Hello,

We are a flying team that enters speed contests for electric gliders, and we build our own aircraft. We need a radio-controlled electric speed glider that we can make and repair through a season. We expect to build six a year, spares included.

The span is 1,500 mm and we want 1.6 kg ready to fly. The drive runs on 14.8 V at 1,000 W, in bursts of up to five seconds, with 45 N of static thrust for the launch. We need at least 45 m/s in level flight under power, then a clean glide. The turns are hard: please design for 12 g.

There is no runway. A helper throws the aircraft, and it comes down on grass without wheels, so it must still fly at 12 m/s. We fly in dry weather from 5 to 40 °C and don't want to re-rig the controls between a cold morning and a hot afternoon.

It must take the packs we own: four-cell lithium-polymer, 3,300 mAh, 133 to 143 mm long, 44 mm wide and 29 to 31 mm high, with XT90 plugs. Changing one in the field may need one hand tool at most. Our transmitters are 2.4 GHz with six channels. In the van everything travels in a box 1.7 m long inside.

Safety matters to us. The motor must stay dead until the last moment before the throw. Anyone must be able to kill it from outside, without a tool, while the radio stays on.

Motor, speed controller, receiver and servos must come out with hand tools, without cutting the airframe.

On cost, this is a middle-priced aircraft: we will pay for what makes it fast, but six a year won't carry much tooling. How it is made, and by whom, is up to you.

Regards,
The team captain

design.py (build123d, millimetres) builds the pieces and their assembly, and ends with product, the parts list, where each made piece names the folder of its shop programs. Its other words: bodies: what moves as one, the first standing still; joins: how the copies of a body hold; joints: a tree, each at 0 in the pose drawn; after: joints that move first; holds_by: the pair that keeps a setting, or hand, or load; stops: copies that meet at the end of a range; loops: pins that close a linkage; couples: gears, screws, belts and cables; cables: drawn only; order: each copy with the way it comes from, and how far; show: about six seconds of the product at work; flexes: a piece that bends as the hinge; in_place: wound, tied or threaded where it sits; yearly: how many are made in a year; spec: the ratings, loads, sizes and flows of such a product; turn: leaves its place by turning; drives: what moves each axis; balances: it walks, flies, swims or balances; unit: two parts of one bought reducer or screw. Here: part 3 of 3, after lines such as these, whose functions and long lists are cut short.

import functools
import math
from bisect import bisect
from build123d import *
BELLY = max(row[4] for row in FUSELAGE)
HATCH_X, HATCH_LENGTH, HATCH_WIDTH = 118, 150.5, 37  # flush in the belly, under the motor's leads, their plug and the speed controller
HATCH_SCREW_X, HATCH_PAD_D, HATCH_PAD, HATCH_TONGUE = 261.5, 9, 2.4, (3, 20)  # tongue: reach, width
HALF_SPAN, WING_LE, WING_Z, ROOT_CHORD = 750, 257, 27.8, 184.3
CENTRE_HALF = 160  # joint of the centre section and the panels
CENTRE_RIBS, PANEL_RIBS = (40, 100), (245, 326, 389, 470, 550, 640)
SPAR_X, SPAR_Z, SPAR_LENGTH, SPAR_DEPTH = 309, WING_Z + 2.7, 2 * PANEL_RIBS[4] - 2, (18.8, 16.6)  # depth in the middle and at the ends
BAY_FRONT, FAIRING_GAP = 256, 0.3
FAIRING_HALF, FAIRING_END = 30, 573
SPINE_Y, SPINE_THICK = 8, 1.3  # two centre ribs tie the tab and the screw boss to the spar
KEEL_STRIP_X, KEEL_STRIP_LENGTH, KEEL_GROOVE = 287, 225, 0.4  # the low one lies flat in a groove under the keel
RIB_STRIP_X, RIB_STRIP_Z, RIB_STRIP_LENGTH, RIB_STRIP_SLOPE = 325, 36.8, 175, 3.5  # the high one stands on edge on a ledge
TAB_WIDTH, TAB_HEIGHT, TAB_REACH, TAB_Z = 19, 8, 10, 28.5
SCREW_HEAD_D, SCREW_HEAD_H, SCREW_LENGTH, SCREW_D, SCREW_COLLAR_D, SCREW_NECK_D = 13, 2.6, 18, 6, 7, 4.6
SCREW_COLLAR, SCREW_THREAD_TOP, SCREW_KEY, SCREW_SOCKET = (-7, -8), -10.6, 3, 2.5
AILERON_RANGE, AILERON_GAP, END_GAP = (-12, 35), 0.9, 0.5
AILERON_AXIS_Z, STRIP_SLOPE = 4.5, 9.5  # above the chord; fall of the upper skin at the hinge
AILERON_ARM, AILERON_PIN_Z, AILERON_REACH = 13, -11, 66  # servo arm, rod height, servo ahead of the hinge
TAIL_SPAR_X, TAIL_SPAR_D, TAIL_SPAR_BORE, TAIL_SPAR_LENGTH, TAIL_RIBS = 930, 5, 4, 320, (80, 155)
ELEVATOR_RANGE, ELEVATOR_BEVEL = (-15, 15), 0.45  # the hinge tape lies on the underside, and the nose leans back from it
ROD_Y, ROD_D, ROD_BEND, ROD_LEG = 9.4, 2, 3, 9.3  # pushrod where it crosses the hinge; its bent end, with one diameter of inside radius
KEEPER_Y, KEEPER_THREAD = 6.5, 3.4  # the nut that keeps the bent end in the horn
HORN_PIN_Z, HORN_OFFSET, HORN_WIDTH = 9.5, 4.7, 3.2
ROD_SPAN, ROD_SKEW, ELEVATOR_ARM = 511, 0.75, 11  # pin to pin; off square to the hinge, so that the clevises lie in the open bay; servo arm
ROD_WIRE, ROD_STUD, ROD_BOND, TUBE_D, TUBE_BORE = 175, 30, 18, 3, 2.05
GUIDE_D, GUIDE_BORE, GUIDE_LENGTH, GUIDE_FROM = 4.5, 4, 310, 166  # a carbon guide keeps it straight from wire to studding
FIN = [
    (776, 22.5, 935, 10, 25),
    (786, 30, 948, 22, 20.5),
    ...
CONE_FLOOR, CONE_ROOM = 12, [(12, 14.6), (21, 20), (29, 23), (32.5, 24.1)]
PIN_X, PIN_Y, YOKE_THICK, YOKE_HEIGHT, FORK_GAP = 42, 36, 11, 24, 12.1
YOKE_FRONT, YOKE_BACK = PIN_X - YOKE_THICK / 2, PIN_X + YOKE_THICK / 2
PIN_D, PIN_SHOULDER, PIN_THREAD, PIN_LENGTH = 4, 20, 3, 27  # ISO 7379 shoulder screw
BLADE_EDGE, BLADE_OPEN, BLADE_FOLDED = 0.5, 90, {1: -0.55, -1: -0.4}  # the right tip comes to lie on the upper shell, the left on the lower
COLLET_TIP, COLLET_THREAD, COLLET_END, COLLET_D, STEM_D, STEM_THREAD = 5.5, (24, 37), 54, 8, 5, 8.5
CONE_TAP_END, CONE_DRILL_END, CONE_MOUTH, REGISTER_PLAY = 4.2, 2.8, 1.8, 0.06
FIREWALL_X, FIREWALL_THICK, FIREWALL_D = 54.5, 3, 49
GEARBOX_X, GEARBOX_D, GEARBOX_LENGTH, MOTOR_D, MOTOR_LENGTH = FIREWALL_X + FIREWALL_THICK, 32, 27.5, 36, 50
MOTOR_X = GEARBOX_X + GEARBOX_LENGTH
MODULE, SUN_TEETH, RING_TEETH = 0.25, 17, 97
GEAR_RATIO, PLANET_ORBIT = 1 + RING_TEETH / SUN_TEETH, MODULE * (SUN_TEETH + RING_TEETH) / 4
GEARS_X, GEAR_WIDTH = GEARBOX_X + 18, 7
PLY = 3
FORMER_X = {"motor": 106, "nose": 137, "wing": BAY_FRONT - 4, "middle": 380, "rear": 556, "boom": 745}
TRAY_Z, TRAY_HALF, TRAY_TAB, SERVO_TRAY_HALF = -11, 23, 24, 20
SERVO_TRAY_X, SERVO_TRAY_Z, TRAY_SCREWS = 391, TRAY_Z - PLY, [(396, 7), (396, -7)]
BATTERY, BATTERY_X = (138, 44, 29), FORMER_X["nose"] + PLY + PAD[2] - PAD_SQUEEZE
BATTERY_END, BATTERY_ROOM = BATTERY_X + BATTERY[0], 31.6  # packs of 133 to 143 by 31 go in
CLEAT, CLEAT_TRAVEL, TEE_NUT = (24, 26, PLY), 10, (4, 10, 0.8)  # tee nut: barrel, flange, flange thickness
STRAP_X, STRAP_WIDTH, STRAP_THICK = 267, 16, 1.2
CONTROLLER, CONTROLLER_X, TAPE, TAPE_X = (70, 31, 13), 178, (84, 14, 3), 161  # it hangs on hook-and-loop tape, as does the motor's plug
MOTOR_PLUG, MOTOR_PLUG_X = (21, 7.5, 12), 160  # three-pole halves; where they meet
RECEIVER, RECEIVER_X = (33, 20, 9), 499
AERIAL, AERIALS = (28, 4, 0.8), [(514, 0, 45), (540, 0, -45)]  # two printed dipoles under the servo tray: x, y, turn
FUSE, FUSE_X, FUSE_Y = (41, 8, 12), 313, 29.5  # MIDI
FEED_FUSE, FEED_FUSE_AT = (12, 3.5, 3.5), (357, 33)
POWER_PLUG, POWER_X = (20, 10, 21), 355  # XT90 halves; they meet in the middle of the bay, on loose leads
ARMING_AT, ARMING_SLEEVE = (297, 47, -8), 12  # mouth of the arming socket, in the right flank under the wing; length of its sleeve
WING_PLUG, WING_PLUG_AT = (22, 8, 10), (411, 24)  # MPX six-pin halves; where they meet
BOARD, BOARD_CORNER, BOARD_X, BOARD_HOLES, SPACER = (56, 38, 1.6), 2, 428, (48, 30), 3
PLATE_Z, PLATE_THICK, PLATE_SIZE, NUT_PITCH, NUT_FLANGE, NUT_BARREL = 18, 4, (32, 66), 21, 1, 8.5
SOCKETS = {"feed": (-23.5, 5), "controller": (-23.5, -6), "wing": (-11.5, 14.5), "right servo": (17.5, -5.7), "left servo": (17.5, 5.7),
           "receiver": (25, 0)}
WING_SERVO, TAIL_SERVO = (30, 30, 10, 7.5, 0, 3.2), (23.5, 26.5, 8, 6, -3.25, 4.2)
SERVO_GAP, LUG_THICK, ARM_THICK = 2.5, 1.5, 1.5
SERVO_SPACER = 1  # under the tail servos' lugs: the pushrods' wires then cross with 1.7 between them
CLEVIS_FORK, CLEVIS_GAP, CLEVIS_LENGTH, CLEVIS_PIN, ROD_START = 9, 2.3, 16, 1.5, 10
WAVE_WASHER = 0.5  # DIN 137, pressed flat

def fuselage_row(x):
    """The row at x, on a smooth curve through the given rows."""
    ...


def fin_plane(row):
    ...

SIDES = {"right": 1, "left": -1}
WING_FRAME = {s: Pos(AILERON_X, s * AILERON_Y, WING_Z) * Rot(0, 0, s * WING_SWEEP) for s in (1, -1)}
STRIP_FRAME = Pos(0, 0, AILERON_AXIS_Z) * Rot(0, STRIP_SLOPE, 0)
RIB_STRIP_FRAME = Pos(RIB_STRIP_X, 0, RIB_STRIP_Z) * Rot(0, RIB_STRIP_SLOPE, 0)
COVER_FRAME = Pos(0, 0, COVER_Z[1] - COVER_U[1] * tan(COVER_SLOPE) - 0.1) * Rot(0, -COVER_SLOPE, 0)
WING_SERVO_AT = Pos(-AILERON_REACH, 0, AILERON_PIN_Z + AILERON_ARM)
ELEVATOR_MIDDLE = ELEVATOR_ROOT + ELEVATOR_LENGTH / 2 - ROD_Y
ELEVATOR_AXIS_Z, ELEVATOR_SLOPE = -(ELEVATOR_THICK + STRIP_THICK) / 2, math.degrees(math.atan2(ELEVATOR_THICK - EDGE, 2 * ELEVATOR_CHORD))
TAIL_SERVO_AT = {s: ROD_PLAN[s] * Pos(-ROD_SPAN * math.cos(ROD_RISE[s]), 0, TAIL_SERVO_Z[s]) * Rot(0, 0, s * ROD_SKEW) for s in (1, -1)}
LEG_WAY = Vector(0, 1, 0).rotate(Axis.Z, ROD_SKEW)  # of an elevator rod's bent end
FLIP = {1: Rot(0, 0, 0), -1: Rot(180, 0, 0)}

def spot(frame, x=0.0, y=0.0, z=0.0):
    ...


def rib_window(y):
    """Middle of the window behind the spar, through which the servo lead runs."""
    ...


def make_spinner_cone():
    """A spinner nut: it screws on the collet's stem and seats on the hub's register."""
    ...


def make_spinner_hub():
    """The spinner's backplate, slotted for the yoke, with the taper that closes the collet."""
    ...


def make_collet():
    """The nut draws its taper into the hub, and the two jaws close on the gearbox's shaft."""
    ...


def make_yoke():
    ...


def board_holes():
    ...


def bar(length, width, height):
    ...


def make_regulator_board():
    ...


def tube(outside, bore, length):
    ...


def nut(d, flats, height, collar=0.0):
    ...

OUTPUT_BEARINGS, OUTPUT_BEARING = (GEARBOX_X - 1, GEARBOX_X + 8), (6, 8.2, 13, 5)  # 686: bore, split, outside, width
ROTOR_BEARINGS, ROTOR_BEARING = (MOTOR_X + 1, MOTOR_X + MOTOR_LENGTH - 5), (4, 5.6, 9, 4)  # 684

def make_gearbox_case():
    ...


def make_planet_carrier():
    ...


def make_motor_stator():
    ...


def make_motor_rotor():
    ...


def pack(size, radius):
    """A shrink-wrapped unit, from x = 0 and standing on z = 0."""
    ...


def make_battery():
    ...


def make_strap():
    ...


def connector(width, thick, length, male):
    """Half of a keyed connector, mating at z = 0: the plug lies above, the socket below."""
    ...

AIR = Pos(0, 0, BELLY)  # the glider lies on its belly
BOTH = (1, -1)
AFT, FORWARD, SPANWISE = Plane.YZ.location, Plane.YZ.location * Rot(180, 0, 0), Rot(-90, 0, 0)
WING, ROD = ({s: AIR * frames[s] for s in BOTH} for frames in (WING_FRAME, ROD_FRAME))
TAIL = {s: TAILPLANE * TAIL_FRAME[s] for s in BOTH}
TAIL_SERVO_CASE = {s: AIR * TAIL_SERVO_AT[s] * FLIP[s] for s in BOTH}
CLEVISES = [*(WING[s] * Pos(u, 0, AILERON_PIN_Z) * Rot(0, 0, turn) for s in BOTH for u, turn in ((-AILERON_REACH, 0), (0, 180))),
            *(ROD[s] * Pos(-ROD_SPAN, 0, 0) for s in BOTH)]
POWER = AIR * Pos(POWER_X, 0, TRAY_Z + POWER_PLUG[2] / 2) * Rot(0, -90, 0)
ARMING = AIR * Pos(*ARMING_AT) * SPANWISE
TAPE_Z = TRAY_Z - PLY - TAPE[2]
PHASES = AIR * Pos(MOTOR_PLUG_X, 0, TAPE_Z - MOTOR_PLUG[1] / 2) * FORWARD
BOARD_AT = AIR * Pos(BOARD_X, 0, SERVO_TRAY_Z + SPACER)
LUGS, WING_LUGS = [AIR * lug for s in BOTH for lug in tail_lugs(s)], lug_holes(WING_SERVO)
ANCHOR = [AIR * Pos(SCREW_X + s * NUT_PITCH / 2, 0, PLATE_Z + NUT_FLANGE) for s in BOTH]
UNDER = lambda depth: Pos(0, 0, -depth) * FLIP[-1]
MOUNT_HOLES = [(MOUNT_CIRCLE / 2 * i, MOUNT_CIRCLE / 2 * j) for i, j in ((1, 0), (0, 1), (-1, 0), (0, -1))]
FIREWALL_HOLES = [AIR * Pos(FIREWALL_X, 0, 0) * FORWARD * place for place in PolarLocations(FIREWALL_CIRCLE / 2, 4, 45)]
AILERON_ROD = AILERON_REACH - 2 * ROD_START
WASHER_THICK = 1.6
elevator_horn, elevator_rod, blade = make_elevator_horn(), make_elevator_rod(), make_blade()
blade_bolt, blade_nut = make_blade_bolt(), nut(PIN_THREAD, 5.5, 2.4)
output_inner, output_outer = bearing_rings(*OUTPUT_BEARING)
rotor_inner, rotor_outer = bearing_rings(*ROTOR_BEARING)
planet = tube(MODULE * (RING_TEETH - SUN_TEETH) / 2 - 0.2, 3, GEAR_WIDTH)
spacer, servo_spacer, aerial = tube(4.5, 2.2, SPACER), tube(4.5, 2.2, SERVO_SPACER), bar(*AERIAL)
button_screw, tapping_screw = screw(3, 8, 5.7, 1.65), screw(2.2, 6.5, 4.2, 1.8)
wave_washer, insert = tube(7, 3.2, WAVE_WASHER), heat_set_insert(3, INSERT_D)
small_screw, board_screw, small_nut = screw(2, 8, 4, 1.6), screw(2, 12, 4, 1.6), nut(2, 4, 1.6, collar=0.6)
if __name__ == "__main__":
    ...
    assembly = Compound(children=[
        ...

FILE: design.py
        *[place * UNDER(LUG_THICK) * servo_spacer for place in LUGS],  # Tail servo spacer
        *[place * UNDER(LUG_THICK + SERVO_SPACER + PLY) * small_nut for place in LUGS],  # Tail servo nut
        *[place * small_screw for place in ANCHOR],  # Anchor screw
        *[place * UNDER(NUT_FLANGE + PLATE_THICK) * small_nut for place in ANCHOR],  # Anchor screw nut
        BOARD_AT * make_regulator_board(),  # Regulator board-1
        *[AIR * Pos(x, y, SERVO_TRAY_Z) * spacer for x, y in board_holes()],  # Board spacer
        *[AIR * Pos(x, y, SERVO_TRAY_Z + SPACER + BOARD[2]) * board_screw for x, y in board_holes()],  # Board screw
        *[AIR * Pos(x, y, SERVO_TRAY_Z) * UNDER(PLY) * small_nut for x, y in board_holes()],  # Board nut
        AIR * Pos(RECEIVER_X, 0, SERVO_TRAY_Z) * pack(RECEIVER, 1.5),  # Receiver-1
        *[AIR * Pos(x, y, SERVO_TRAY_Z - PLY - AERIAL[2] / 2) * Rot(0, 0, turn) * aerial for x, y, turn in AERIALS],  # Aerial
        AIR * Pos(TAPE_X + TAPE[0] / 2, 0, TAPE_Z + TAPE[2] / 2) * bar(*TAPE),  # Controller tape-1
        AIR * Pos(CONTROLLER_X, 0, TAPE_Z - CONTROLLER[2]) * pack(CONTROLLER, 2),  # Speed controller-1
        PHASES * connector(*MOTOR_PLUG, True),  # Motor plug-1
        PHASES * connector(*MOTOR_PLUG, False),  # Motor socket-1
        AIR * Pos(BATTERY_X, 0, TRAY_Z) * make_battery(),  # Battery-1
        AIR * Pos(STRAP_X, 0, TRAY_Z + (BATTERY[2] - PLY) / 2) * make_strap(),  # Battery strap-1
        AIR * Pos(FUSE_X, FUSE_Y, TRAY_Z) * pack(FUSE, 1.5),  # Main fuse-1
        AIR * Pos(*FEED_FUSE_AT, TRAY_Z) * pack(FEED_FUSE, 0.8),  # Feed fuse-1
        ARMING * connector(*POWER_PLUG[::-1], True),  # Arming plug-1
        ARMING * connector(*POWER_PLUG[::-1], False),  # Arming socket-1
        POWER * connector(*POWER_PLUG[::-1], True),  # Battery plug-1
        POWER * connector(*POWER_PLUG[::-1], False),  # Power socket-1
        AIR * make_motor_stator(),  # Motor stator-1
        AIR * make_motor_rotor(),  # Motor rotor-1
        *[AIR * Pos(x, 0, 0) * AFT * rotor_inner for x in ROTOR_BEARINGS],  # Rotor bearing inner ring
        *[AIR * Pos(x, 0, 0) * AFT * rotor_outer for x in ROTOR_BEARINGS],  # Rotor bearing outer ring
        AIR * make_gearbox_case(),  # Gearbox case-1
        AIR * Pos(GEARS_X, 0, 0) * AFT * tube(MODULE * SUN_TEETH, 2.4, GEAR_WIDTH),  # Sun pinion-1
        *[AIR * Rot(120 * k, 0, 0) * Pos(GEARS_X, PLANET_ORBIT, 0) * AFT * planet for k in range(3)],  # Planet
        AIR * make_planet_carrier(),  # Planet carrier-1
        *[AIR * Pos(x, 0, 0) * AFT * output_inner for x in OUTPUT_BEARINGS],  # Output bearing inner ring
        *[AIR * Pos(x, 0, 0) * AFT * output_outer for x in OUTPUT_BEARINGS],  # Output bearing outer ring
        *[AIR * Pos(FIREWALL_X, y, z) * FORWARD * wave_washer for y, z in MOUNT_HOLES],  # Motor washer
        *[AIR * Pos(FIREWALL_X - WAVE_WASHER, y, z) * FORWARD * button_screw for y, z in MOUNT_HOLES],  # Motor screw
        AIR * make_collet(),  # Collet-1
        AIR * make_spinner_hub(),  # Spinner hub-1
        AIR * Pos(PIN_X, 0, 0) * make_yoke(),  # Yoke-1
        AIR * Pos(YOKE_FRONT, 0, 0) * FORWARD * tube(16, 8.4, WASHER_THICK),  # Propeller washer-1
        AIR * Pos(YOKE_FRONT - WASHER_THICK, 0, 0) * FORWARD * nut(COLLET_D, 13, 6.8, collar=2.4),  # Propeller nut-1
        AIR * make_spinner_cone(),  # Spinner cone-1
        *[AIR * FLIP[-s] * Pos(PIN_X, -PIN_Y, 0) * blade for s in BOTH],  # Blade
        *[AIR * Pos(PIN_X, s * PIN_Y, YOKE_HEIGHT / 2) * blade_bolt for s in BOTH],  # Blade bolt
        *[AIR * Pos(PIN_X, s * PIN_Y, 0) * UNDER(YOKE_HEIGHT / 2) * blade_nut for s in BOTH],  # Blade bolt nut
    ])


def at(frame, x=0.0, y=0.0, z=0.0):
    return [round(v, 3) for v in spot(frame, x, y, z)]


def way(frame, x=0.0, y=0.0, z=0.0):
    return [round(v, 5) for v in spot(frame, x, y, z) - spot(frame)]


def copies(name, *numbers):
    return [f"{name}-{n}" for n in numbers]


def put(names, direction, travel):
    return {"put": [names] if isinstance(names, str) else names, "from": direction, "travel": travel}


def made(folder, material, finish, **more):
    return {"folder": folder, "material": material, "finish": finish, **more}


def bought(name, material, finish, grams, **more):
    return {"bought": name, "material": material, "finish": finish, "grams": grams, **more}


def thread(male, d, pitch, start, end):
    return {"male": male, "d": d, "pitch": pitch, "from": list(start), "to": list(end)}


def cable(d, finish, *points):
    """Points are (x, y, z) in aircraft coordinates; the first and last may add their direction."""
    through = []
    for k, p in enumerate(points):
        before, after = points[max(k - 1, 0)], points[min(k + 1, len(points) - 1)]
        heading = Vector(p[3]) if len(p) > 3 else Vector(after[:3]) - Vector(before[:3])
        through.append(["frame", at(AIR, *p[:3]), [round(v, 3) for v in heading.normalized()]])
    return {"d": d, "finish": finish, "through": through}


def cores(d, colours, beside, *points, pins=None):
    """A flat lead: its cores lie side by side along the vector beside, and fan out to the pins at its end."""
    leads = []
    for k, colour in enumerate(colours):
        steps = [Vector(beside) * d] * (len(points) - 1) + [Vector(pins) if pins else Vector(beside) * d]
        leads.append(cable(d, f"{colour} plastic", *((*(Vector(p[:3]) + step * (k - (len(colours) - 1) / 2)), *p[3:])
                                                     for p, step in zip(points, steps))))
    return leads


def socket(name):
    return BOARD_X + SOCKETS[name][0], SOCKETS[name][1], SERVO_TRAY_Z + SPACER + BOARD[2], (0, 0, -1)

def aileron_lead(s):
    start = spot(WING_FRAME[s] * WING_SERVO_AT, 14, -s * (SERVO_GAP + WING_SERVO[1]))
    ribs = [(rib_window(y)[0], s * y, rib_window(y)[1]) for y in (PANEL_RIBS[1], PANEL_RIBS[0], CENTRE_HALF, *CENTRE_RIBS[::-1])]
    spine, plug = rib_window(SPINE_Y), (WING_PLUG_AT[0] - WING_PLUG[0] / 2, s * 2, WING_PLUG_AT[1] + WING_PLUG[2] - 1.5, (1, 0, 0))
    return cores(1.2, SERVO_CORES, [0.7, s * 0.7, 0], (*start, (0, -s, 0)), *ribs, (spine[0], s * SPINE_Y, spine[1], (0.3, -s, 0)),
                 (spine[0] + 10, s * 2, spine[1] + 1, (1, 0, 0)), plug)


def tail_lead(s, *points):
    start = spot(TAIL_SERVO_AT[s] * FLIP[s], -TAIL_SERVO[3], SERVO_GAP + TAIL_SERVO[1] - 3)
    return cores(1.2, SERVO_CORES, [0, -s, 0], (*start, (-1, 0, 0)), *points, pins=(0, -s * SOCKET_PITCH, 0))


SERVO_CORES, SOCKET_PITCH, RIBBON_PITCH, RIGHT = ("orange", "red", "brown"), 2.5, 2, [0, 1, 0]
UP, DOWN, BACK, FRONT = [0, 0, 1], [0, 0, -1], [1, 0, 0], [-1, 0, 0]
NUMBERED = list(enumerate(SIDES.items(), 1))
ORANGE, GREY, PALE = "#b8501c paint", "#7d7d7d paint", "#c4c4c4 paint"
DRIVE = "brushless motor 14.8 V 1000 W, 100 A for ten seconds, with planetary gearbox 6.7:1"
WING_SERVO_NAME, TAIL_SERVO_NAME = "wing servo 30 x 30 x 10, 6 V, 0.55 N m", "micro servo 23.5 x 26.5 x 8, 6 V, 0.35 N m"
DRIVE_PARTS = ["Motor stator-1", "Motor rotor-1", "Gearbox case-1", "Sun pinion-1", "Planet carrier-1", *copies("Planet", 1, 2, 3),
               *(f"{place} bearing {ring} ring-{n}" for place in ("Rotor", "Output") for ring in ("inner", "outer") for n in (1, 2))]
BLADES_OPEN = {"right blade": BLADE_OPEN, "left blade": BLADE_OPEN}
AILERON_LEVER, ELEVATOR_LEVER = (AILERON_AXIS_Z - AILERON_PIN_Z) / AILERON_ARM, (HORN_PIN_Z - ELEVATOR_AXIS_Z) / ELEVATOR_ARM
CONTROLLER_END, FUSE_END = CONTROLLER_X + CONTROLLER[0], FUSE_X + FUSE[0]
CONTROLLER_Z, PHASE_Z = TAPE_Z - CONTROLLER[2] / 2, TAPE_Z - MOTOR_PLUG[1] / 2
PLUG_END, SOCKET_END, PLUS_Z, MINUS_Z = POWER_X - POWER_PLUG[0], POWER_X + POWER_PLUG[0], TRAY_Z + 5.5, TRAY_Z + 15.5
ARMING_FRONT, ARMING_BACK, LOOP_Y = ARMING_AT[0] - POWER_PLUG[2] / 2, ARMING_AT[0] + POWER_PLUG[2] / 2, ARMING_AT[1] + POWER_PLUG[0]
PHASE_LEADS, FEED_Y, FEED_Z = ((-6.5, "red rubber"), (0, "yellow rubber"), (6.5, "black rubber")), FEED_FUSE_AT[1], TRAY_Z + FEED_FUSE[2] / 2


def socket_lead(z):
    """The loose end of a lead to the power socket, which is laid over the bay's rim while the battery goes in."""
    return (SOCKET_END, 0, z, (1, 0, 0)), (SOCKET_END + FUSE_Y / 2, FUSE_Y / 2, z, (0, 1, 0)), (SOCKET_END, FUSE_Y, z, (-1, 0, 0))


def aileron_steps(n, s):
    slide, below = way(WING[s] * STRIP_FRAME, 1), way(WING[s] * COVER_FRAME, z=-1)
    ends = [put(f"{name}-{k}", way(WING[s], end), 12) for k, end in ((2 * n - 1, -1), (2 * n, 1)) for name in ("Clevis lock nut", "Clevis")]
    return [
        put(f"Aileron-{n}", slide, 40), put(f"Aileron hinge strip-{n}", UP, 10), put(f"Aileron horn-{n}", DOWN, 15),
        put([f"Wing servo-{n}", f"Wing servo arm-{n}"], DOWN, 30), put(copies("Wing servo screw", 2 * n - 1, 2 * n), DOWN, 25),
        put(f"Servo cover-{n}", below, 25), put(copies("Cover screw", *range(4 * n - 3, 4 * n + 1)), below, 15),
        {"group": f"aileron link {n}", "steps": [{"put": [f"Aileron rod-{n}"]}, *ends]},
        put(f"@aileron link {n}", DOWN, 15), put(copies("Clevis pin", 2 * n - 1, 2 * n), way(WING[s], y=s), 8),
    ]


def tail_servo_steps(n, s):
    return [
        put(copies("Tail servo spacer", 2 * n - 1, 2 * n), [0, 0, s], 10), put([f"Tail servo-{n}", f"Tail servo arm-{n}"], [0, 0, s], 30),
        put(copies("Tail servo screw", 2 * n - 1, 2 * n), [0, 0, s], 20), put(copies("Tail servo nut", 2 * n - 1, 2 * n), [0, 0, -s], 20),
    ]


product = {
    "name": "Electric speed glider",
    "yearly": 6,  # a contest team's prototypes and spares
    "balances": True,
    "pieces": {
        "Lower front shell": made("lower_front_shell", "PA12", GREY),
        "Lower rear shell": made("lower_rear_shell", "PA12", GREY),
        "Upper front shell": made("upper_front_shell", "PA12", GREY),
        "Upper rear shell": made("upper_rear_shell", "PA12", GREY),
        "Hatch": made("hatch", "PA12", GREY),
        "Firewall": made("firewall", "phenolic laminate", "#4a3a28 plastic"),
        "Motor former": made("motor_former", "plywood", "plywood"),
        "Nose former": made("nose_former", "plywood", "plywood"),
        "Wing former": made("wing_former", "plywood", "plywood"),
        "Middle former": made("middle_former", "plywood", "plywood"),
        "Rear former": made("rear_former", "plywood", "plywood"),
        "Boom former": made("boom_former", "plywood", "plywood"),
        "Battery tray": made("battery_tray", "plywood", "plywood"),
        "Battery cleat": made("battery_cleat", "plywood", "plywood"),
        "Battery lip": made("battery_lip", "plywood", "plywood"),
        "Servo tray": made("servo_tray", "plywood", "plywood"),
        "Screw plate": made("screw_plate", "plywood", "plywood"),
        "Wing screw": made("wing_screw", "stainless steel 303", "stainless steel",
                           threads=[thread(True, SCREW_D, 1, (0, 0, SCREW_THREAD_TOP), (0, 0, -SCREW_LENGTH))]),
        "Wing centre": made("wing_centre", "PA12", ORANGE),
        "Right wing panel": made("right_panel", "PA12", ORANGE),
        "Left wing panel": made("left_panel", "PA12", ORANGE),
        "Spar web": made("spar_web", "foam", "#e8e4d8 plastic"),  # rigid PMI foam
        "Aileron": made("aileron", "PA12", PALE),
        "Aileron hinge strip": made("aileron_strip", "fabric", "clear"),  # woven polyester hinge tape
        "Aileron horn": made("aileron_horn", "phenolic laminate", "black plastic"),
        "Servo cover": made("servo_cover", "ABS", "#b8501c plastic"),
        "Fin": made("fin", "PA12", ORANGE),
        "Tailplane half": made("tailplane_half", "PA12", ORANGE),
        "Elevator": made("elevator", "PA12", PALE),
        "Elevator hinge strip": made("elevator_strip", "fabric", "clear"),  # woven polyester hinge tape
        "Elevator horn": made("elevator_horn", "PA12", "black plastic"),
        "Elevator rod": made("elevator_rod", "stainless steel 304", "stainless steel",
                             threads=[thread(True, ROD_D, 0.4, LEG_WAY * ROD_LEG, LEG_WAY * (ROD_LEG - KEEPER_THREAD))]),
        "Regulator board": made("regulator_board", "FR4", "green"),
        "Collet": made("collet", "aluminium 7075-T6", "aluminium", threads=[
            thread(True, COLLET_D, 1.25, (COLLET_THREAD[0], 0, 0), (COLLET_THREAD[1], 0, 0)),
            thread(True, STEM_D, 0.8, (COLLET_TIP, 0, 0), (COLLET_TIP + STEM_THREAD, 0, 0))]),
        "Spinner hub": made("spinner_hub", "aluminium 6061-T6", "polished aluminium"),
        "Spinner cone": made("spinner_cone", "aluminium 6061-T6", "polished aluminium",  # with thread-locker
                             threads=[thread(False, STEM_D, 0.8, (CONE_FLOOR, 0, 0), (CONE_TAP_END, 0, 0))]),
        "Yoke": made("yoke", "aluminium 7075-T6", "polished aluminium",
                     threads=[thread(False, PIN_THREAD, 0.5, (0, s * PIN_Y, YOKE_HEIGHT / 2 - PIN_SHOULDER), (0, s * PIN_Y, -YOKE_HEIGHT / 2))
                              for s in BOTH]),
        "Blade": bought("folding propeller blade 16 x 16, moulded carbon, root 12 x 4, to 10000 rpm, from a balanced pair", "carbon fibre", ORANGE, 11),
        "Spar cap": bought("pultruded carbon strip 15 x 0.6", "carbon fibre", "black plastic", round(SPAR_LENGTH * 0.0137, 1)),
        "Spar sleeve": bought("braided carbon sleeve 20 mm at 45 degrees, wetted with epoxy", "carbon fibre", "black plastic",
                              round(SPAR_LENGTH * 0.024, 1)),
        "Keel strip": bought("pultruded carbon strip 3 x 0.5", "carbon fibre", "black plastic", round(KEEL_STRIP_LENGTH * 0.0023, 2)),
        "Rib strip": bought("pultruded carbon strip 3 x 0.5", "carbon fibre", "black plastic", round(RIB_STRIP_LENGTH * 0.0023, 2)),
        "Wing dowel": bought("pultruded carbon rod 3 x 16", "carbon fibre", "black plastic", 0.17),
        "Pushrod tube": bought("nylon pushrod tube 3 x 2, unplasticised PA12", "PA12", "white plastic", 1.3),
        "Pushrod stud": {"bought": f"ROD M2x{ROD_STUD}"},
        "Tail spar": bought("pultruded carbon tube 5 x 4", "carbon fibre", "black plastic", 3.5),
        "Guide tube": bought("wrapped carbon tube 4.5 x 4", "carbon fibre", "black plastic", 1.6),
        "Anchor nut": bought("self-locking two-lug anchor nut M6", "steel", "zinc steel", 3,
                             threads=[thread(False, SCREW_D, 1, (0, 0, NUT_FLANGE), (0, 0, -6))]),
        "Blade bolt": bought("shoulder screw ISO 7379, 4 x 20, M3", "stainless steel", "stainless steel", 3.2,
                             threads=[thread(True, PIN_THREAD, 0.5, (0, 0, -PIN_SHOULDER), (0, 0, -PIN_LENGTH))]),
        "Blade bolt nut": {"bought": "ISO4032 M3"},  # jams the bolt in the yoke's thread
        "Elevator rod nut": {"bought": "ISO10511 M2", "finish": "blackened steel"},
        "Clevis": bought("clevis M2", "steel", "zinc steel", 0.9,
                         threads=[thread(False, ROD_D, 0.4, (CLEVIS_LENGTH, 0, 0), (ROD_START - 1.5, 0, 0))]),
        "Clevis lock nut": {"bought": "ISO4035 M2"},
        "Clevis pin": {"bought": "ISO2338 1.5x4"},
        "Aileron rod": {"bought": f"ROD M2x{AILERON_ROD}"},
        "Wing servo screw": {"bought": "TAPPING 2.2x6.5"},
        "Cover screw": {"bought": "TAPPING 2.2x6.5"},
        "Tail servo screw": {"bought": "ISO7045 M2x8"},
        "Anchor screw": {"bought": "ISO7045 M2x8"},
        "Board screw": {"bought": "ISO7045 M2x12"},
        "Tail servo nut": {"bought": "ISO10511 M2"},
        "Anchor screw nut": {"bought": "ISO10511 M2"},
        "Board nut": {"bought": "ISO10511 M2"},
        "Board spacer": bought("nylon spacer 4.5 x 2.2 x 3", "PA6", "white plastic", 0.05),
        "Tail servo spacer": bought("nylon spacer 4.5 x 2.2 x 1", "PA6", "white plastic", 0.02),
        "Motor screw": {"bought": "ISO7380 M3x8"},
        "Motor washer": {"bought": "DIN137 M3"},
        "Firewall screw": {"bought": "ISO4762 M2.5x8"},
        "Firewall washer": {"bought": "DIN137 M2.5"},
        "Firewall insert": {"bought": "INSERT M2.5x4"},
        "Cleat screw": bought("knurled thumb screw DIN 464 M3 x 8", "aluminium", "aluminium", 1.3, threads=[thread(True, 3, 0.5, (0, 0, 0), (0, 0, -8))]),
        "Cleat nut": bought("tee nut M3", "steel", "zinc steel", 0.6, threads=[thread(False, 3, 0.5, (0, 0, PLY - 0.3), (0, 0, -TEE_NUT[2]))]),
        "Tray screw": {"bought": "ISO7380 M3x8"},
        "Tray washer": {"bought": "DIN137 M3"},
        "Tray insert": {"bought": "INSERT M3x4"},
        "Hatch screw": {"bought": "ISO10642 M3x6"},  # with thread-locker
        "Hatch insert": {"bought": "INSERT M3x4"},
        "Propeller washer": {"bought": "ISO7089 M8"},
        "Propeller nut": {"bought": "ISO7040 M8"},
        "Wing servo": bought(WING_SERVO_NAME, "aluminium", "black plastic", 21),
        "Wing servo arm": bought(WING_SERVO_NAME, "PA6", "white plastic", 1),
        "Tail servo": bought(TAIL_SERVO_NAME, "aluminium", "blue plastic", 8),
        "Tail servo arm": bought(TAIL_SERVO_NAME, "PA6", "white plastic", 0.7),
        "Receiver": bought("radio receiver 2.4 GHz, six channels, 6 V, with failsafe", "ABS", "black plastic", 8),
        "Aerial": bought("printed dipole aerial 2.4 GHz, 30 x 4, self-adhesive", "copper", "black plastic", 0.3),
        "Speed controller": bought("brushless speed controller 14.8 V 100 A with brake, current limit and low-voltage cut-off", "PVC",
                                   "yellow plastic", 80),
        "Battery": bought("lithium-polymer pack 14.8 V 3300 mAh 45C with balance lead", "PVC", "#5a2a14 plastic", 340),
        "Battery strap": bought("hook-and-loop strap 16 x 200", "fabric", "black fabric", 2),
        "Battery pad": bought("self-adhesive foam strip 40 x 4.5 x 3", "foam", "black rubber", 0.1),
        "Lip pad": bought("self-adhesive foam strip 17 x 20 x 5", "foam", "black rubber", 0.1),
        "Controller tape": bought("self-adhesive hook-and-loop tape 84 x 14, both halves", "fabric", "black fabric", 0.9),
        "Main fuse": bought("MIDI fuse 100 A 32 V, in shrink sleeve", "PA6", "red plastic", 5),
        "Feed fuse": bought("wire-ended fuse 5 A 125 V, in shrink sleeve", "PA6", "red plastic", 0.4),
        "Battery plug": bought("XT90 plug 90 A, 120 A in bursts", "PA6", "yellow plastic", 7),
        "Power socket": bought("XT90 socket 90 A, 120 A in bursts", "PA6", "yellow plastic", 7),
        "Arming plug": bought("XT90 plug 90 A, 120 A in bursts", "PA6", "red plastic", 7),
        "Arming socket": bought("XT90-S anti-spark socket 90 A, 120 A in bursts", "PA6", "yellow plastic", 7),
        "Motor plug": bought("keyed three-pole plug with 4 mm bullets, 100 A in bursts", "PA6", "yellow plastic", 3.5),
        "Motor socket": bought("keyed three-pole socket for 4 mm bullets, 100 A in bursts", "PA6", "yellow plastic", 3.5),
        "Wing plug": bought("MPX six-pin plug", "PA6", "green plastic", 2),
        "Wing socket": bought("MPX six-pin socket", "PA6", "green plastic", 2),
        "Motor stator": bought(DRIVE, "aluminium", "blackened steel", 135),
        "Motor rotor": bought(DRIVE, "steel", "steel", 48),
        "Rotor bearing inner ring": bought(DRIVE, "steel", "steel", 0.3),
        "Rotor bearing outer ring": bought(DRIVE, "steel", "steel", 0.7),
        "Gearbox case": bought(DRIVE, "aluminium", "aluminium", 33,
                               threads=[thread(False, 3, 0.5, (GEARBOX_X, y, z), (GEARBOX_X + 7, y, z)) for y, z in MOUNT_HOLES]),
        "Sun pinion": bought(DRIVE, "steel", "steel", 0.5),
        "Planet": bought(DRIVE, "steel", "steel", 3),
        "Planet carrier": bought(DRIVE, "steel", "steel", 17),
        "Output bearing inner ring": bought(DRIVE, "steel", "steel", 0.8),
        "Output bearing outer ring": bought(DRIVE, "steel", "steel", 1.9),
    },
    "bodies": {
        "frame": ["Lower front shell-1"],
        # The planets also turn on their own pins
        "propeller": ["Planet carrier-1", *copies("Planet", 1, 2, 3), *copies("Output bearing inner ring", 1, 2), "Collet-1", "Spinner hub-1",
                      "Yoke-1", "Propeller washer-1", "Propeller nut-1", "Spinner cone-1", *copies("Blade bolt", 1, 2),
                      *copies("Blade bolt nut", 1, 2)],
        "rotor": ["Motor rotor-1", "Sun pinion-1", *copies("Rotor bearing inner ring", 1, 2)],
        **{f"{side} {body}": names for n, (side, s) in NUMBERED for body, names in {
            "blade": [f"Blade-{n}"],
            "aileron": [f"Aileron-{n}", f"Aileron horn-{n}"],
            "aileron servo": [f"Wing servo arm-{n}"],
            "aileron rod": [f"Aileron rod-{n}", *copies("Clevis", 2 * n - 1, 2 * n), *copies("Clevis pin", 2 * n - 1, 2 * n),
                            *copies("Clevis lock nut", 2 * n - 1, 2 * n)],
            "elevator": [f"Elevator-{n}", f"Elevator horn-{n}"],
            "elevator servo": [f"Tail servo arm-{n}"],
            "elevator rod": [f"Elevator rod-{n}", f"Pushrod tube-{n}", f"Pushrod stud-{n}", f"Clevis-{4 + n}", f"Clevis pin-{4 + n}",
                             f"Clevis lock nut-{4 + n}", f"Elevator rod nut-{n}"],
        }.items()},
    },
    "joins": [
        *([f"{a}-1", f"{b}-1", "glue"] for a, others in {
            "Lower front shell": ["Lower rear shell", "Upper front shell", "Motor former", "Nose former", "Wing former", "Middle former",
                                  "Arming socket"],
            "Upper front shell": ["Upper rear shell", "Motor former", "Nose former", "Wing former"],
            "Lower rear shell": ["Upper rear shell", "Rear former", "Boom former"],
            "Nose former": ["Battery pad", "Battery lip"],
            "Battery lip": ["Lip pad"],
            "Upper rear shell": ["Screw plate", "Fin", "Rear former", "Boom former"],
            "Battery tray": ["Nose former", "Wing former", "Middle former", "Cleat nut", "Controller tape", "Main fuse", "Feed fuse"],
            "Spar sleeve": ["Wing centre", "Right wing panel", "Left wing panel"],
            "Wing centre": ["Right wing panel", "Left wing panel", "Wing plug"],
        }.items() for b in others),
        *([cap, other, "glue"] for cap in copies("Spar cap", 1, 2) for other in (*copies("Spar web", 1, 2), "Spar sleeve-1")),
        *([web, "Spar sleeve-1", "glue"] for web in copies("Spar web", 1, 2)),
        *([strip, other, "glue"] for strip in copies("Keel strip", 1, 2) for other in ("Wing centre-1", "Spar sleeve-1")),
        *([strip, "Wing centre-1", "glue"] for strip in copies("Rib strip", 1, 2)),
        *([dowel, other, "glue"] for n, (side, s) in NUMBERED for dowel in copies("Wing dowel", 2 * n - 1, 2 * n)
          for other in ("Wing centre-1", f"{side.title()} wing panel-1")),
        *([a, b, "glue"] for n, (side, s) in NUMBERED for a, b in (
            (f"Aileron hinge strip-{n}", f"{side.title()} wing panel-1"), (f"Aileron hinge strip-{n}", "Wing centre-1"),
            (f"Aileron hinge strip-{n}", f"Aileron-{n}"), (f"Aileron horn-{n}", f"Aileron-{n}"),
            (f"Elevator hinge strip-{n}", f"Tailplane half-{n}"), (f"Elevator hinge strip-{n}", f"Elevator-{n}"),
            (f"Elevator horn-{n}", f"Elevator-{n}"), (f"Tailplane half-{n}", "Tail spar-1"),
            (f"Tailplane half-{n}", "Lower rear shell-1"), (f"Tailplane half-{n}", "Upper rear shell-1"),
            (f"Pushrod tube-{n}", f"Elevator rod-{n}"), (f"Pushrod tube-{n}", f"Pushrod stud-{n}"),
            (f"Guide tube-{n}", "Rear former-1"), (f"Guide tube-{n}", "Boom former-1"))),
        ["Tailplane half-1", "Tailplane half-2", "glue"],
        *([f"Aerial-{n}", "Servo tray-1", "glue"] for n in (1, 2)),
        # These three sit on self-adhesive hook-and-loop tape, and peel off
        *([f"{unit}-1", "Controller tape-1", "glue"] for unit in ("Speed controller", "Motor socket")),
        ["Receiver-1", "Servo tray-1", "glue"],
        ["Power socket-1", "Battery tray-1", "rests"],  # on its stiff leads; the pair is lifted out to be mated and parted
        # The inserts are knurled, and melted into their bosses
        *([name, "Lower front shell-1", "press"] for name in ("Hatch insert-1", *copies("Tray insert", 1, 2))),
        *([f"Firewall insert-{n}", f"{'Upper' if place.position.Z > BELLY else 'Lower'} front shell-1", "press"]
          for n, place in enumerate(FIREWALL_HOLES, 1)),
        # Each pin is riveted in one leaf of its clevis, and the other leaf springs over it
        *([f"Clevis pin-{n}", f"Clevis-{n}", "press"] for n in range(1, len(CLEVISES) + 1)),
        ["Collet-1", "Planet carrier-1", "clamp"],  # closed by its taper, not by a screw across the slit
        *(["Battery strap-1", held, "tie"] for held in ("Battery-1", "Battery tray-1")),  # closed by hook and loop
        # Each plug is held by its sprung contacts
        ["Battery plug-1", "Power socket-1", "press"],
        *([f"{name} socket-1", f"{name} plug-1", "press"] for name in ("Wing", "Motor", "Arming")),
    ],
    "joints": [
        {"name": "propeller", "type": "hinge", "on": "frame", "moves": "propeller", "at": at(AIR, GEARBOX_X + 6), "axis": FRONT,
         "after": BLADES_OPEN},
        {"name": "rotor", "type": "hinge", "on": "frame", "moves": "rotor", "at": at(AIR, MOTOR_X + MOTOR_LENGTH / 2), "axis": FRONT},
        *({"name": f"{side} {name}", "type": "hinge", "on": on, "moves": f"{side} {name}", "at": point, "axis": axis, **more}
          for n, (side, s) in NUMBERED for name, on, point, axis, more in (
            ("blade", "propeller", at(AIR, PIN_X, s * PIN_Y), [0, 0, s], {"range": [BLADE_FOLDED[s], BLADE_OPEN], "holds_by": "load"}),
            ("aileron", "frame", at(WING[s], z=AILERON_AXIS_Z), way(WING[s], y=-1),
             {"range": list(AILERON_RANGE), "flexes": f"Aileron hinge strip-{n}"}),
            ("aileron servo", "frame", at(WING[s] * WING_SERVO_AT), way(WING[s], y=-1), {}),
            ("aileron rod", f"{side} aileron servo", at(WING[s], -AILERON_REACH, 0, AILERON_PIN_Z), way(WING[s], y=-1), {}),
            ("elevator", "frame", at(TAIL[s], 0, s * ELEVATOR_MIDDLE, ELEVATOR_AXIS_Z), way(TAIL[s], y=-1),
             {"range": list(ELEVATOR_RANGE), "flexes": f"Elevator hinge strip-{n}"}),
            ("elevator servo", "frame", at(TAIL_SERVO_CASE[s]), way(TAIL[s], y=-1), {}),
            ("elevator rod", f"{side} elevator servo", at(ROD[s], -ROD_SPAN), way(TAIL[s], y=-1), {}),
        )),
    ],
    "loops": [
        *({"between": [f"{side} aileron rod", f"{side} aileron"], "at": at(WING[s], z=AILERON_PIN_Z), "axis": way(WING[s], y=1)}
          for side, s in SIDES.items()),
        *({"between": [f"{side} elevator rod", f"{side} elevator"], "at": at(TAIL[s], 0, s * HORN_OFFSET, HORN_PIN_Z), "axis": way(TAIL[s], y=1)}
          for side, s in SIDES.items()),
    ],
    "couples": [{"follows": "rotor", "drive": "propeller", "ratio": GEAR_RATIO, "between": ["Sun pinion-1", "Planet-1"], "unit": True}],
    "stops": [{"joint": f"{side} blade", "at": angle, "between": [f"Blade-{n}", other]} for n, (side, s) in NUMBERED
              for angle, other in zip((BLADE_FOLDED[s], BLADE_OPEN), ("Upper front shell-1" if s > 0 else "Lower front shell-1", "Yoke-1"))],
    # Servos give 0.4 N m (peak 0.55) in the wing and 0.25 (peak 0.35) in the tail, at 500 degrees a second
    "drives": [
        {"joint": "propeller", "by": ["Motor stator-1", "Motor rotor-1"], "rated": 1.0, "peak": 1.4, "speed": 45000},
        *({"joint": f"{side} {name}", "by": [f"{servo}-{n}", f"{servo} arm-{n}"], "rated": round(rated * lever, 2), "peak": round(peak * lever, 2),
           "speed": round(500 / lever)}
          for n, (side, s) in NUMBERED for name, servo, rated, peak, lever in (
              ("aileron", "Wing servo", 0.4, 0.55, AILERON_LEVER), ("elevator", "Tail servo", 0.25, 0.35, ELEVATOR_LEVER))),
    ],
    # 14.8 V, 66 A at the rated torque and 92 A at the peak, for five seconds, from a pack that gives 148 A:
    # battery, XT90 plug, 100 A fuse, arming plug, 100 A speed controller, three-pole plug, motor.
    # The controller senses and brakes the rotor by its windings, limits the current to 92 A, and cuts the motor before the cells are flat.
    # 14.8 V, 2.5 A: from the main fuse's battery end, through the 5 A feed fuse at that tap, to the step-down converter on the regulator board.
    # 6 V, 5 A: regulator board to the receiver, both tail servos and, through the six-pin wing plug, both wing servos.
    # Each servo has its own driver and potentiometer, and a lead of three cores: signal, 6 V and return.
    # Signals: receiver, ribbon, regulator board, then to the four servos and the speed controller.
    # Stop: the arming plug goes in last and comes out first, from outside; without it the motor is dead and the radio still works.
    # Loss of signal cuts the motor too, and parting the battery's XT90 isolates everything.
    # No fixed lead crosses the battery's way: they run under its tray, outboard of it, or behind the regulator board's front edge.
    # The bullet plugs in the controller's two supply leads, and the plug of each wing servo under its cover, are not drawn
    "cables": [
        # 4 mm2, as are the battery's leads. The plug is mated below the open hatch, with the controller swung out on its supply leads.
        *(cable(4.5, colour, (HATCH_X + 2, y, 0.5 - math.sqrt(MOTOR_D**2 / 4 - y**2), (1, 0, -1)), (FORMER_X["nose"] - 4, y, -22.5, (1, 0, 0)),
                (MOTOR_PLUG_X - MOTOR_PLUG[2], y, PHASE_Z, (1, 0, 0))) for y, colour in PHASE_LEADS),
        *(cable(4.5, colour, (MOTOR_PLUG_X + MOTOR_PLUG[2], y, PHASE_Z), (CONTROLLER_X, y, PHASE_Z)) for y, colour in PHASE_LEADS),
        *(cable(4.5, colour, (BATTERY_END, -12, z, (1, 0, 0)), (302, -24, z, (1, 0, 0)), (PLUG_END, 0, z, (1, 0, 0)))
          for z, colour in ((PLUS_Z, "red rubber"), (MINUS_Z, "black rubber"))),
        cable(4.5, "red rubber", *socket_lead(PLUS_Z), (FUSE_END, FUSE_Y, PLUS_Z)),
        cable(4.5, "red rubber", (FUSE_X, FUSE_Y, ARMING_AT[2]), (ARMING_BACK, FUSE_Y, ARMING_AT[2])),
        cable(4.5, "red rubber", (ARMING_AT[0] + 5.5, LOOP_Y, ARMING_AT[2], (0.3, 1, 0)), (ARMING_AT[0], LOOP_Y + 16, ARMING_AT[2], (-1, 0, 0)),
              (ARMING_AT[0] - 5.5, LOOP_Y, ARMING_AT[2], (0.3, -1, 0))),
        cable(4.5, "red rubber", (ARMING_FRONT, FUSE_Y, ARMING_AT[2], (-1, 0, -0.3)), (276, 26.5, -18), (266, 12, -22), (FORMER_X["wing"] + PLY, 7, -22),
              (CONTROLLER_END, 7, CONTROLLER_Z, (-1, 0, 0))),
        cable(4.5, "black rubber", *socket_lead(MINUS_Z), (FUSE_X, FUSE_Y, MINUS_Z, (-1, 0, 0)), (286, 32, 1), (272, 32, -10), (264, 23, -19.5),
              (FORMER_X["wing"] + PLY, 14, -22), (CONTROLLER_END, 12.5, CONTROLLER_Z, (-1, 0, 0))),
        cable(1.6, "red plastic", (FUSE_END, FEED_Y - 1, FEED_Z), (FEED_FUSE_AT[0], FEED_Y, FEED_Z)),
        *(cable(1.6, f"{colour} plastic", start, (385, FEED_Y + y, -7.5), (399, 31 + y, -7), (405 + y, 22, -2), (socket("feed")[0], 11 + y, 5, (0, -1, 0)),
                (socket("feed")[0], 5 + y, -2, (0, 0, -1)), (socket("feed")[0], 5 + y, *socket("feed")[2:]))
          for start, y, colour in (((FEED_FUSE_AT[0] + FEED_FUSE[0], FEED_Y, FEED_Z, (1, 0, 0)), SOCKET_PITCH / 2, "red"),
                                   ((FUSE_END, FUSE_Y + 2, MINUS_Z, (1, 0.3, -0.2)), -SOCKET_PITCH / 2, "black"))),
        *cores(1.2, SERVO_CORES, RIGHT, (CONTROLLER_END, -10, CONTROLLER_Z, (1, 0, 0)), (275, -12, -22), (320, -6, -24), (360, -22, -20.5),
               (FORMER_X["middle"] + 1, -23.5, -20.5, (1, 0, 0)), (400, -25, -18), (409, -25, -6), (408, -16, 4), socket("controller"),
               pins=(0, SOCKET_PITCH, 0)),
        # A loop with 120 mm to spare lets the wing be lifted and unplugged
        *cores(1.2, 2 * SERVO_CORES, UP, (WING_PLUG_AT[0] + WING_PLUG[0] / 2, 0, WING_PLUG_AT[1] - 6, (1, 0, -0.2)), (436, -8, 15), (440, -22, 13),
               (450, -30, 12, (1, 0, 0)), (459, -18, 13, (0, 1, 0)), (459, 18, 12, (0, 1, 0)), (446, 31, 10, (-1, 0, 0)), (426, 28, 9), (418, 19, 7),
               socket("wing"), pins=(SOCKET_PITCH, 0, 0)),
        *cores(1.1, ("white", "black", "orange", "brown", "red", "yellow", "green", "blue"), RIGHT,
               (RECEIVER_X, 0, SERVO_TRAY_Z + RECEIVER[2] - 2, (-1, 0, 0.8)), (487, 0, 0), (462, 0, 4),
               socket("receiver"), pins=(0, RIBBON_PITCH, 0)),
        *tail_lead(1, (459, 5, -4), (456, 9, 6), (448, -2, 7), socket("right servo")),
        *tail_lead(-1, (458, -9, -24), (460, -15.5, -15.5, (0, 0, 1)), (459, -15, -3), (452, -10, 9), (446, 2, 10), socket("left servo")),
        *(core for s in BOTH for core in aileron_lead(s)),
        *(cable(1.2, "black rubber", (x - 12, -RECEIVER[1] / 2, -9, (0, -1, 0)), (x - 8, -17, -15.5, (0, 0, -1)), (x - 3, -10, -22.5, (0, 1, 0)),
                (x, y, SERVO_TRAY_Z - PLY - AERIAL[2], (0, 1, 0.5))) for x, y, _ in AERIALS),
    ],
    "order": [
        {"put": ["Lower front shell-1"]},
        put("Hatch insert-1", DOWN, 10), put(copies("Tray insert", 1, 2), UP, 30),
        put("Lower rear shell-1", BACK, 30),
        {"group": "battery frame", "steps": [
            {"put": ["Battery tray-1"]}, put("Wing former-1", FRONT, 130), put("Nose former-1", FRONT, 15), put("Middle former-1", DOWN, 20),
            put("Cleat nut-1", DOWN, 10), put("Battery pad-1", UP, 45), put("Battery lip-1", BACK, 10), put("Lip pad-1", DOWN, 10)]},
        put("@battery frame", UP, 80),
        put("Motor former-1", UP, 60),
        put("Rear former-1", UP, 60),
        put("Boom former-1", UP, 40),
        *(put(f"Guide tube-{n}", way(ROD[s], 1), GUIDE_LENGTH + 10) for n, (side, s) in NUMBERED),
        {"group": "tailplane", "steps": [
            {"put": ["Tail spar-1"]},
            *(step for n, (side, s) in NUMBERED for step in (
                put(f"Tailplane half-{n}", [0, s, 0], TAIL_SPAR_LENGTH / 2 + 10), put(f"Elevator hinge strip-{n}", DOWN, 10),
                put(f"Elevator-{n}", UP, 10)))]},
        {"put": ["@tailplane"], "path": [[6, 0, 0.8], [0, 0, 30]]},  # its nose slides into the seat from behind
        *(step for n, (side, s) in NUMBERED for step in (
            {"group": f"pushrod {n}", "steps": [
                {"put": [f"Pushrod tube-{n}"]}, put(f"Elevator rod-{n}", way(ROD[s], 1), 25), put(f"Pushrod stud-{n}", way(ROD[s], -1), 25)]},
            put(f"@pushrod {n}", way(ROD[s], 1), ROD_SPAN + 20), put(f"Clevis lock nut-{4 + n}", way(ROD[s], -1), 15),
            put(f"Clevis-{4 + n}", way(ROD[s], -1), 15), put(f"Elevator horn-{n}", way(TAIL[s], y=s), 12),
            put(f"Elevator rod nut-{n}", way(TAIL[s], y=s), 8))),
        {"group": "boom top", "steps": [
            {"put": ["Upper rear shell-1"]}, put("Screw plate-1", DOWN, 30), put("Anchor nut-1", UP, 30),
            put(copies("Anchor screw", 1, 2), UP, 25), put(copies("Anchor screw nut", 1, 2), DOWN, 20)]},
        put("@boom top", UP, 60),
        put("Upper front shell-1", UP, 60),
        put("Fin-1", way(fin_plane(FIN[0]).location, z=1), 20),
        put(copies("Firewall insert", 1, 2, 3, 4), FRONT, 20), put("Arming socket-1", RIGHT, 25),
        # The airframe is now glued shut; what follows comes out again through the nose, the hatch or the wing's bay
        {"group": "radio", "steps": [
            {"put": ["Servo tray-1"]},
            *(step for n, (side, s) in NUMBERED for step in tail_servo_steps(n, s)),
            put(copies("Board spacer", 1, 2, 3, 4), UP, 15), put("Regulator board-1", UP, 20), put(copies("Board screw", 1, 2, 3, 4), UP, 20),
            put(copies("Board nut", 1, 2, 3, 4), DOWN, 15), put("Receiver-1", UP, 25), put(copies("Aerial", 1, 2), DOWN, 10)]},
        {"put": ["@radio"], "path": [[-6, 0, 0], [0, 0, 15], [-72, 0, 0], [0, 0, 70]]},
        put(copies("Tray washer", 1, 2), UP, 60), put(copies("Tray screw", 1, 2), UP, 60),
        *(put(f"Clevis pin-{4 + n}", way(ROD[s], y=-s), 6) for n, (side, s) in NUMBERED),  # set and sprung over its arm in the open bay
        {"group": "drive", "steps": [{"put": ["Firewall-1"]}, put(DRIVE_PARTS, BACK, 30), put(copies("Motor washer", 1, 2, 3, 4), FRONT, 20),
                                     put(copies("Motor screw", 1, 2, 3, 4), FRONT, 25)]},
        put("@drive", FRONT, 95), put(copies("Firewall washer", 1, 2, 3, 4), FRONT, 30), put(copies("Firewall screw", 1, 2, 3, 4), FRONT, 30),
        put("Controller tape-1", DOWN, 30), put("Speed controller-1", DOWN, 35),
        {"group": "motor plugs", "steps": [{"put": ["Motor socket-1"]}, put("Motor plug-1", FRONT, 10)]}, put("@motor plugs", DOWN, 30),
        *({"put": [f"{unit}-1"], "path": [[0, 0, 2], [0, -FUSE_Y, 0], [0, 0, 70]]} for unit in ("Main fuse", "Feed fuse")),
        {"put": ["Hatch-1"], "turn": {"at": at(AIR, HATCH_X, 0, -fuselage_row(HATCH_X)[3]), "axis": RIGHT, "angle": 12},
         "path": [[HATCH_TONGUE[0] + 1.5, 0, -0.6], [0, 0, -25]]},
        put("Hatch screw-1", DOWN, 15),
        put("Collet-1", FRONT, 25), put("Spinner hub-1", FRONT, 55), put("Yoke-1", FRONT, 50), put("Propeller washer-1", FRONT, 35),
        put("Propeller nut-1", FRONT, 35), put("Spinner cone-1", FRONT, 35),
        *(put(f"Blade-{n}", [0, s, 0], 25) for n, (side, s) in NUMBERED),
        put(copies("Blade bolt", 1, 2), UP, 35), put(copies("Blade bolt nut", 1, 2), DOWN, 10),
        {"put": ["Battery-1"], "path": [[BAY_FRONT + 2 - BATTERY_X, 0, 0], [0, 0, 70]]},
        {"put": ["Battery strap-1"], "in_place": "wound"},
        put("Battery cleat-1", UP, 70), put("Cleat screw-1", UP, 70),
        {"group": "battery plugs", "steps": [{"put": ["Power socket-1"]}, put("Battery plug-1", FRONT, 15)]}, put("@battery plugs", UP, 70),
        # The three lengths are dowelled together upside down in a cradle, and the spar is laid into their open channel
        {"group": "wing", "steps": [
            {"put": ["Wing centre-1"]},
            *(step for n, (side, s) in NUMBERED for step in (
                put(copies("Wing dowel", 2 * n - 1, 2 * n), [0, s, 0], 15), put(f"{side.title()} wing panel-1", [0, s, 0], 20))),
            {"group": "spar", "steps": [{"put": ["Spar cap-2"]}, put(copies("Spar web", 1, 2), UP, 10), put("Spar cap-1", UP, 10),
                                        {"put": ["Spar sleeve-1"], "in_place": "threaded"}]},
            put("@spar", DOWN, 30), put(copies("Keel strip", 1, 2), DOWN, 10),
            put(copies("Rib strip", 1, 2), way(RIB_STRIP_FRAME, 1), FAIRING_END - RIB_STRIP_X),
            *(step for n, (side, s) in NUMBERED for step in aileron_steps(n, s)),
            put("Wing plug-1", DOWN, 20), put("Wing socket-1", DOWN, 20)]},
        {"put": ["@wing"], "turn": {"at": at(AIR, BAY_FRONT, 0, TAB_Z + 10), "axis": [0, -1, 0], "angle": 2},
         "path": [[TAB_REACH + 2, 0, 0], [0, 0, 70]]},
        put("Wing screw-1", UP, 30),
        put("Arming plug-1", RIGHT, 20),
    ],
    "show": [
        {"move": BLADES_OPEN, "seconds": 0.7},
        {"move": {"propeller": 720, "right elevator": 15, "left elevator": 15}, "seconds": 1.2, "steady": True},
        {"move": {"propeller": 1440, "right aileron": 20, "left aileron": -12, "right elevator": 0, "left elevator": 0}, "seconds": 1.2,
         "steady": True},
        {"move": {"propeller": 2160, "right aileron": -12, "left aileron": 20, "right elevator": -15, "left elevator": -15}, "seconds": 1.2,
         "steady": True},
        {"move": {"right blade": 0, "left blade": 0, "right aileron": 35, "left aileron": 35, "right elevator": 6, "left elevator": 6}, "seconds": 1},
        {"move": {"right aileron": 0, "left aileron": 0, "right elevator": 0, "left elevator": 0}, "seconds": 0.7},
    ],
    "spec": {"grams": 1600, "size": [None, 2 * HALF_SPAN, None], "volts": 14.8, "watts": 1000, "loads": [
        {"on": "Yoke-1", "newtons": 45, "way": FRONT},  # thrust at the launch
        # A 12 g turn: both halves of the wing lift at once (72 N each, net of their own weight, and a gust), and the battery presses on its tray
        *({"on": f"{side.title()} wing panel-1", "newtons": 85, "way": UP, "at": at(AIR, SPAR_X, s * PANEL_RIBS[2], SPAR_Z)}
          for side, s in SIDES.items()),
        {"on": "Battery tray-1", "newtons": 50, "way": DOWN, "at": at(AIR, 222, 0, TRAY_Z)},
        {"joint": "propeller", "newton_metres": 1.4},
    ]},
}
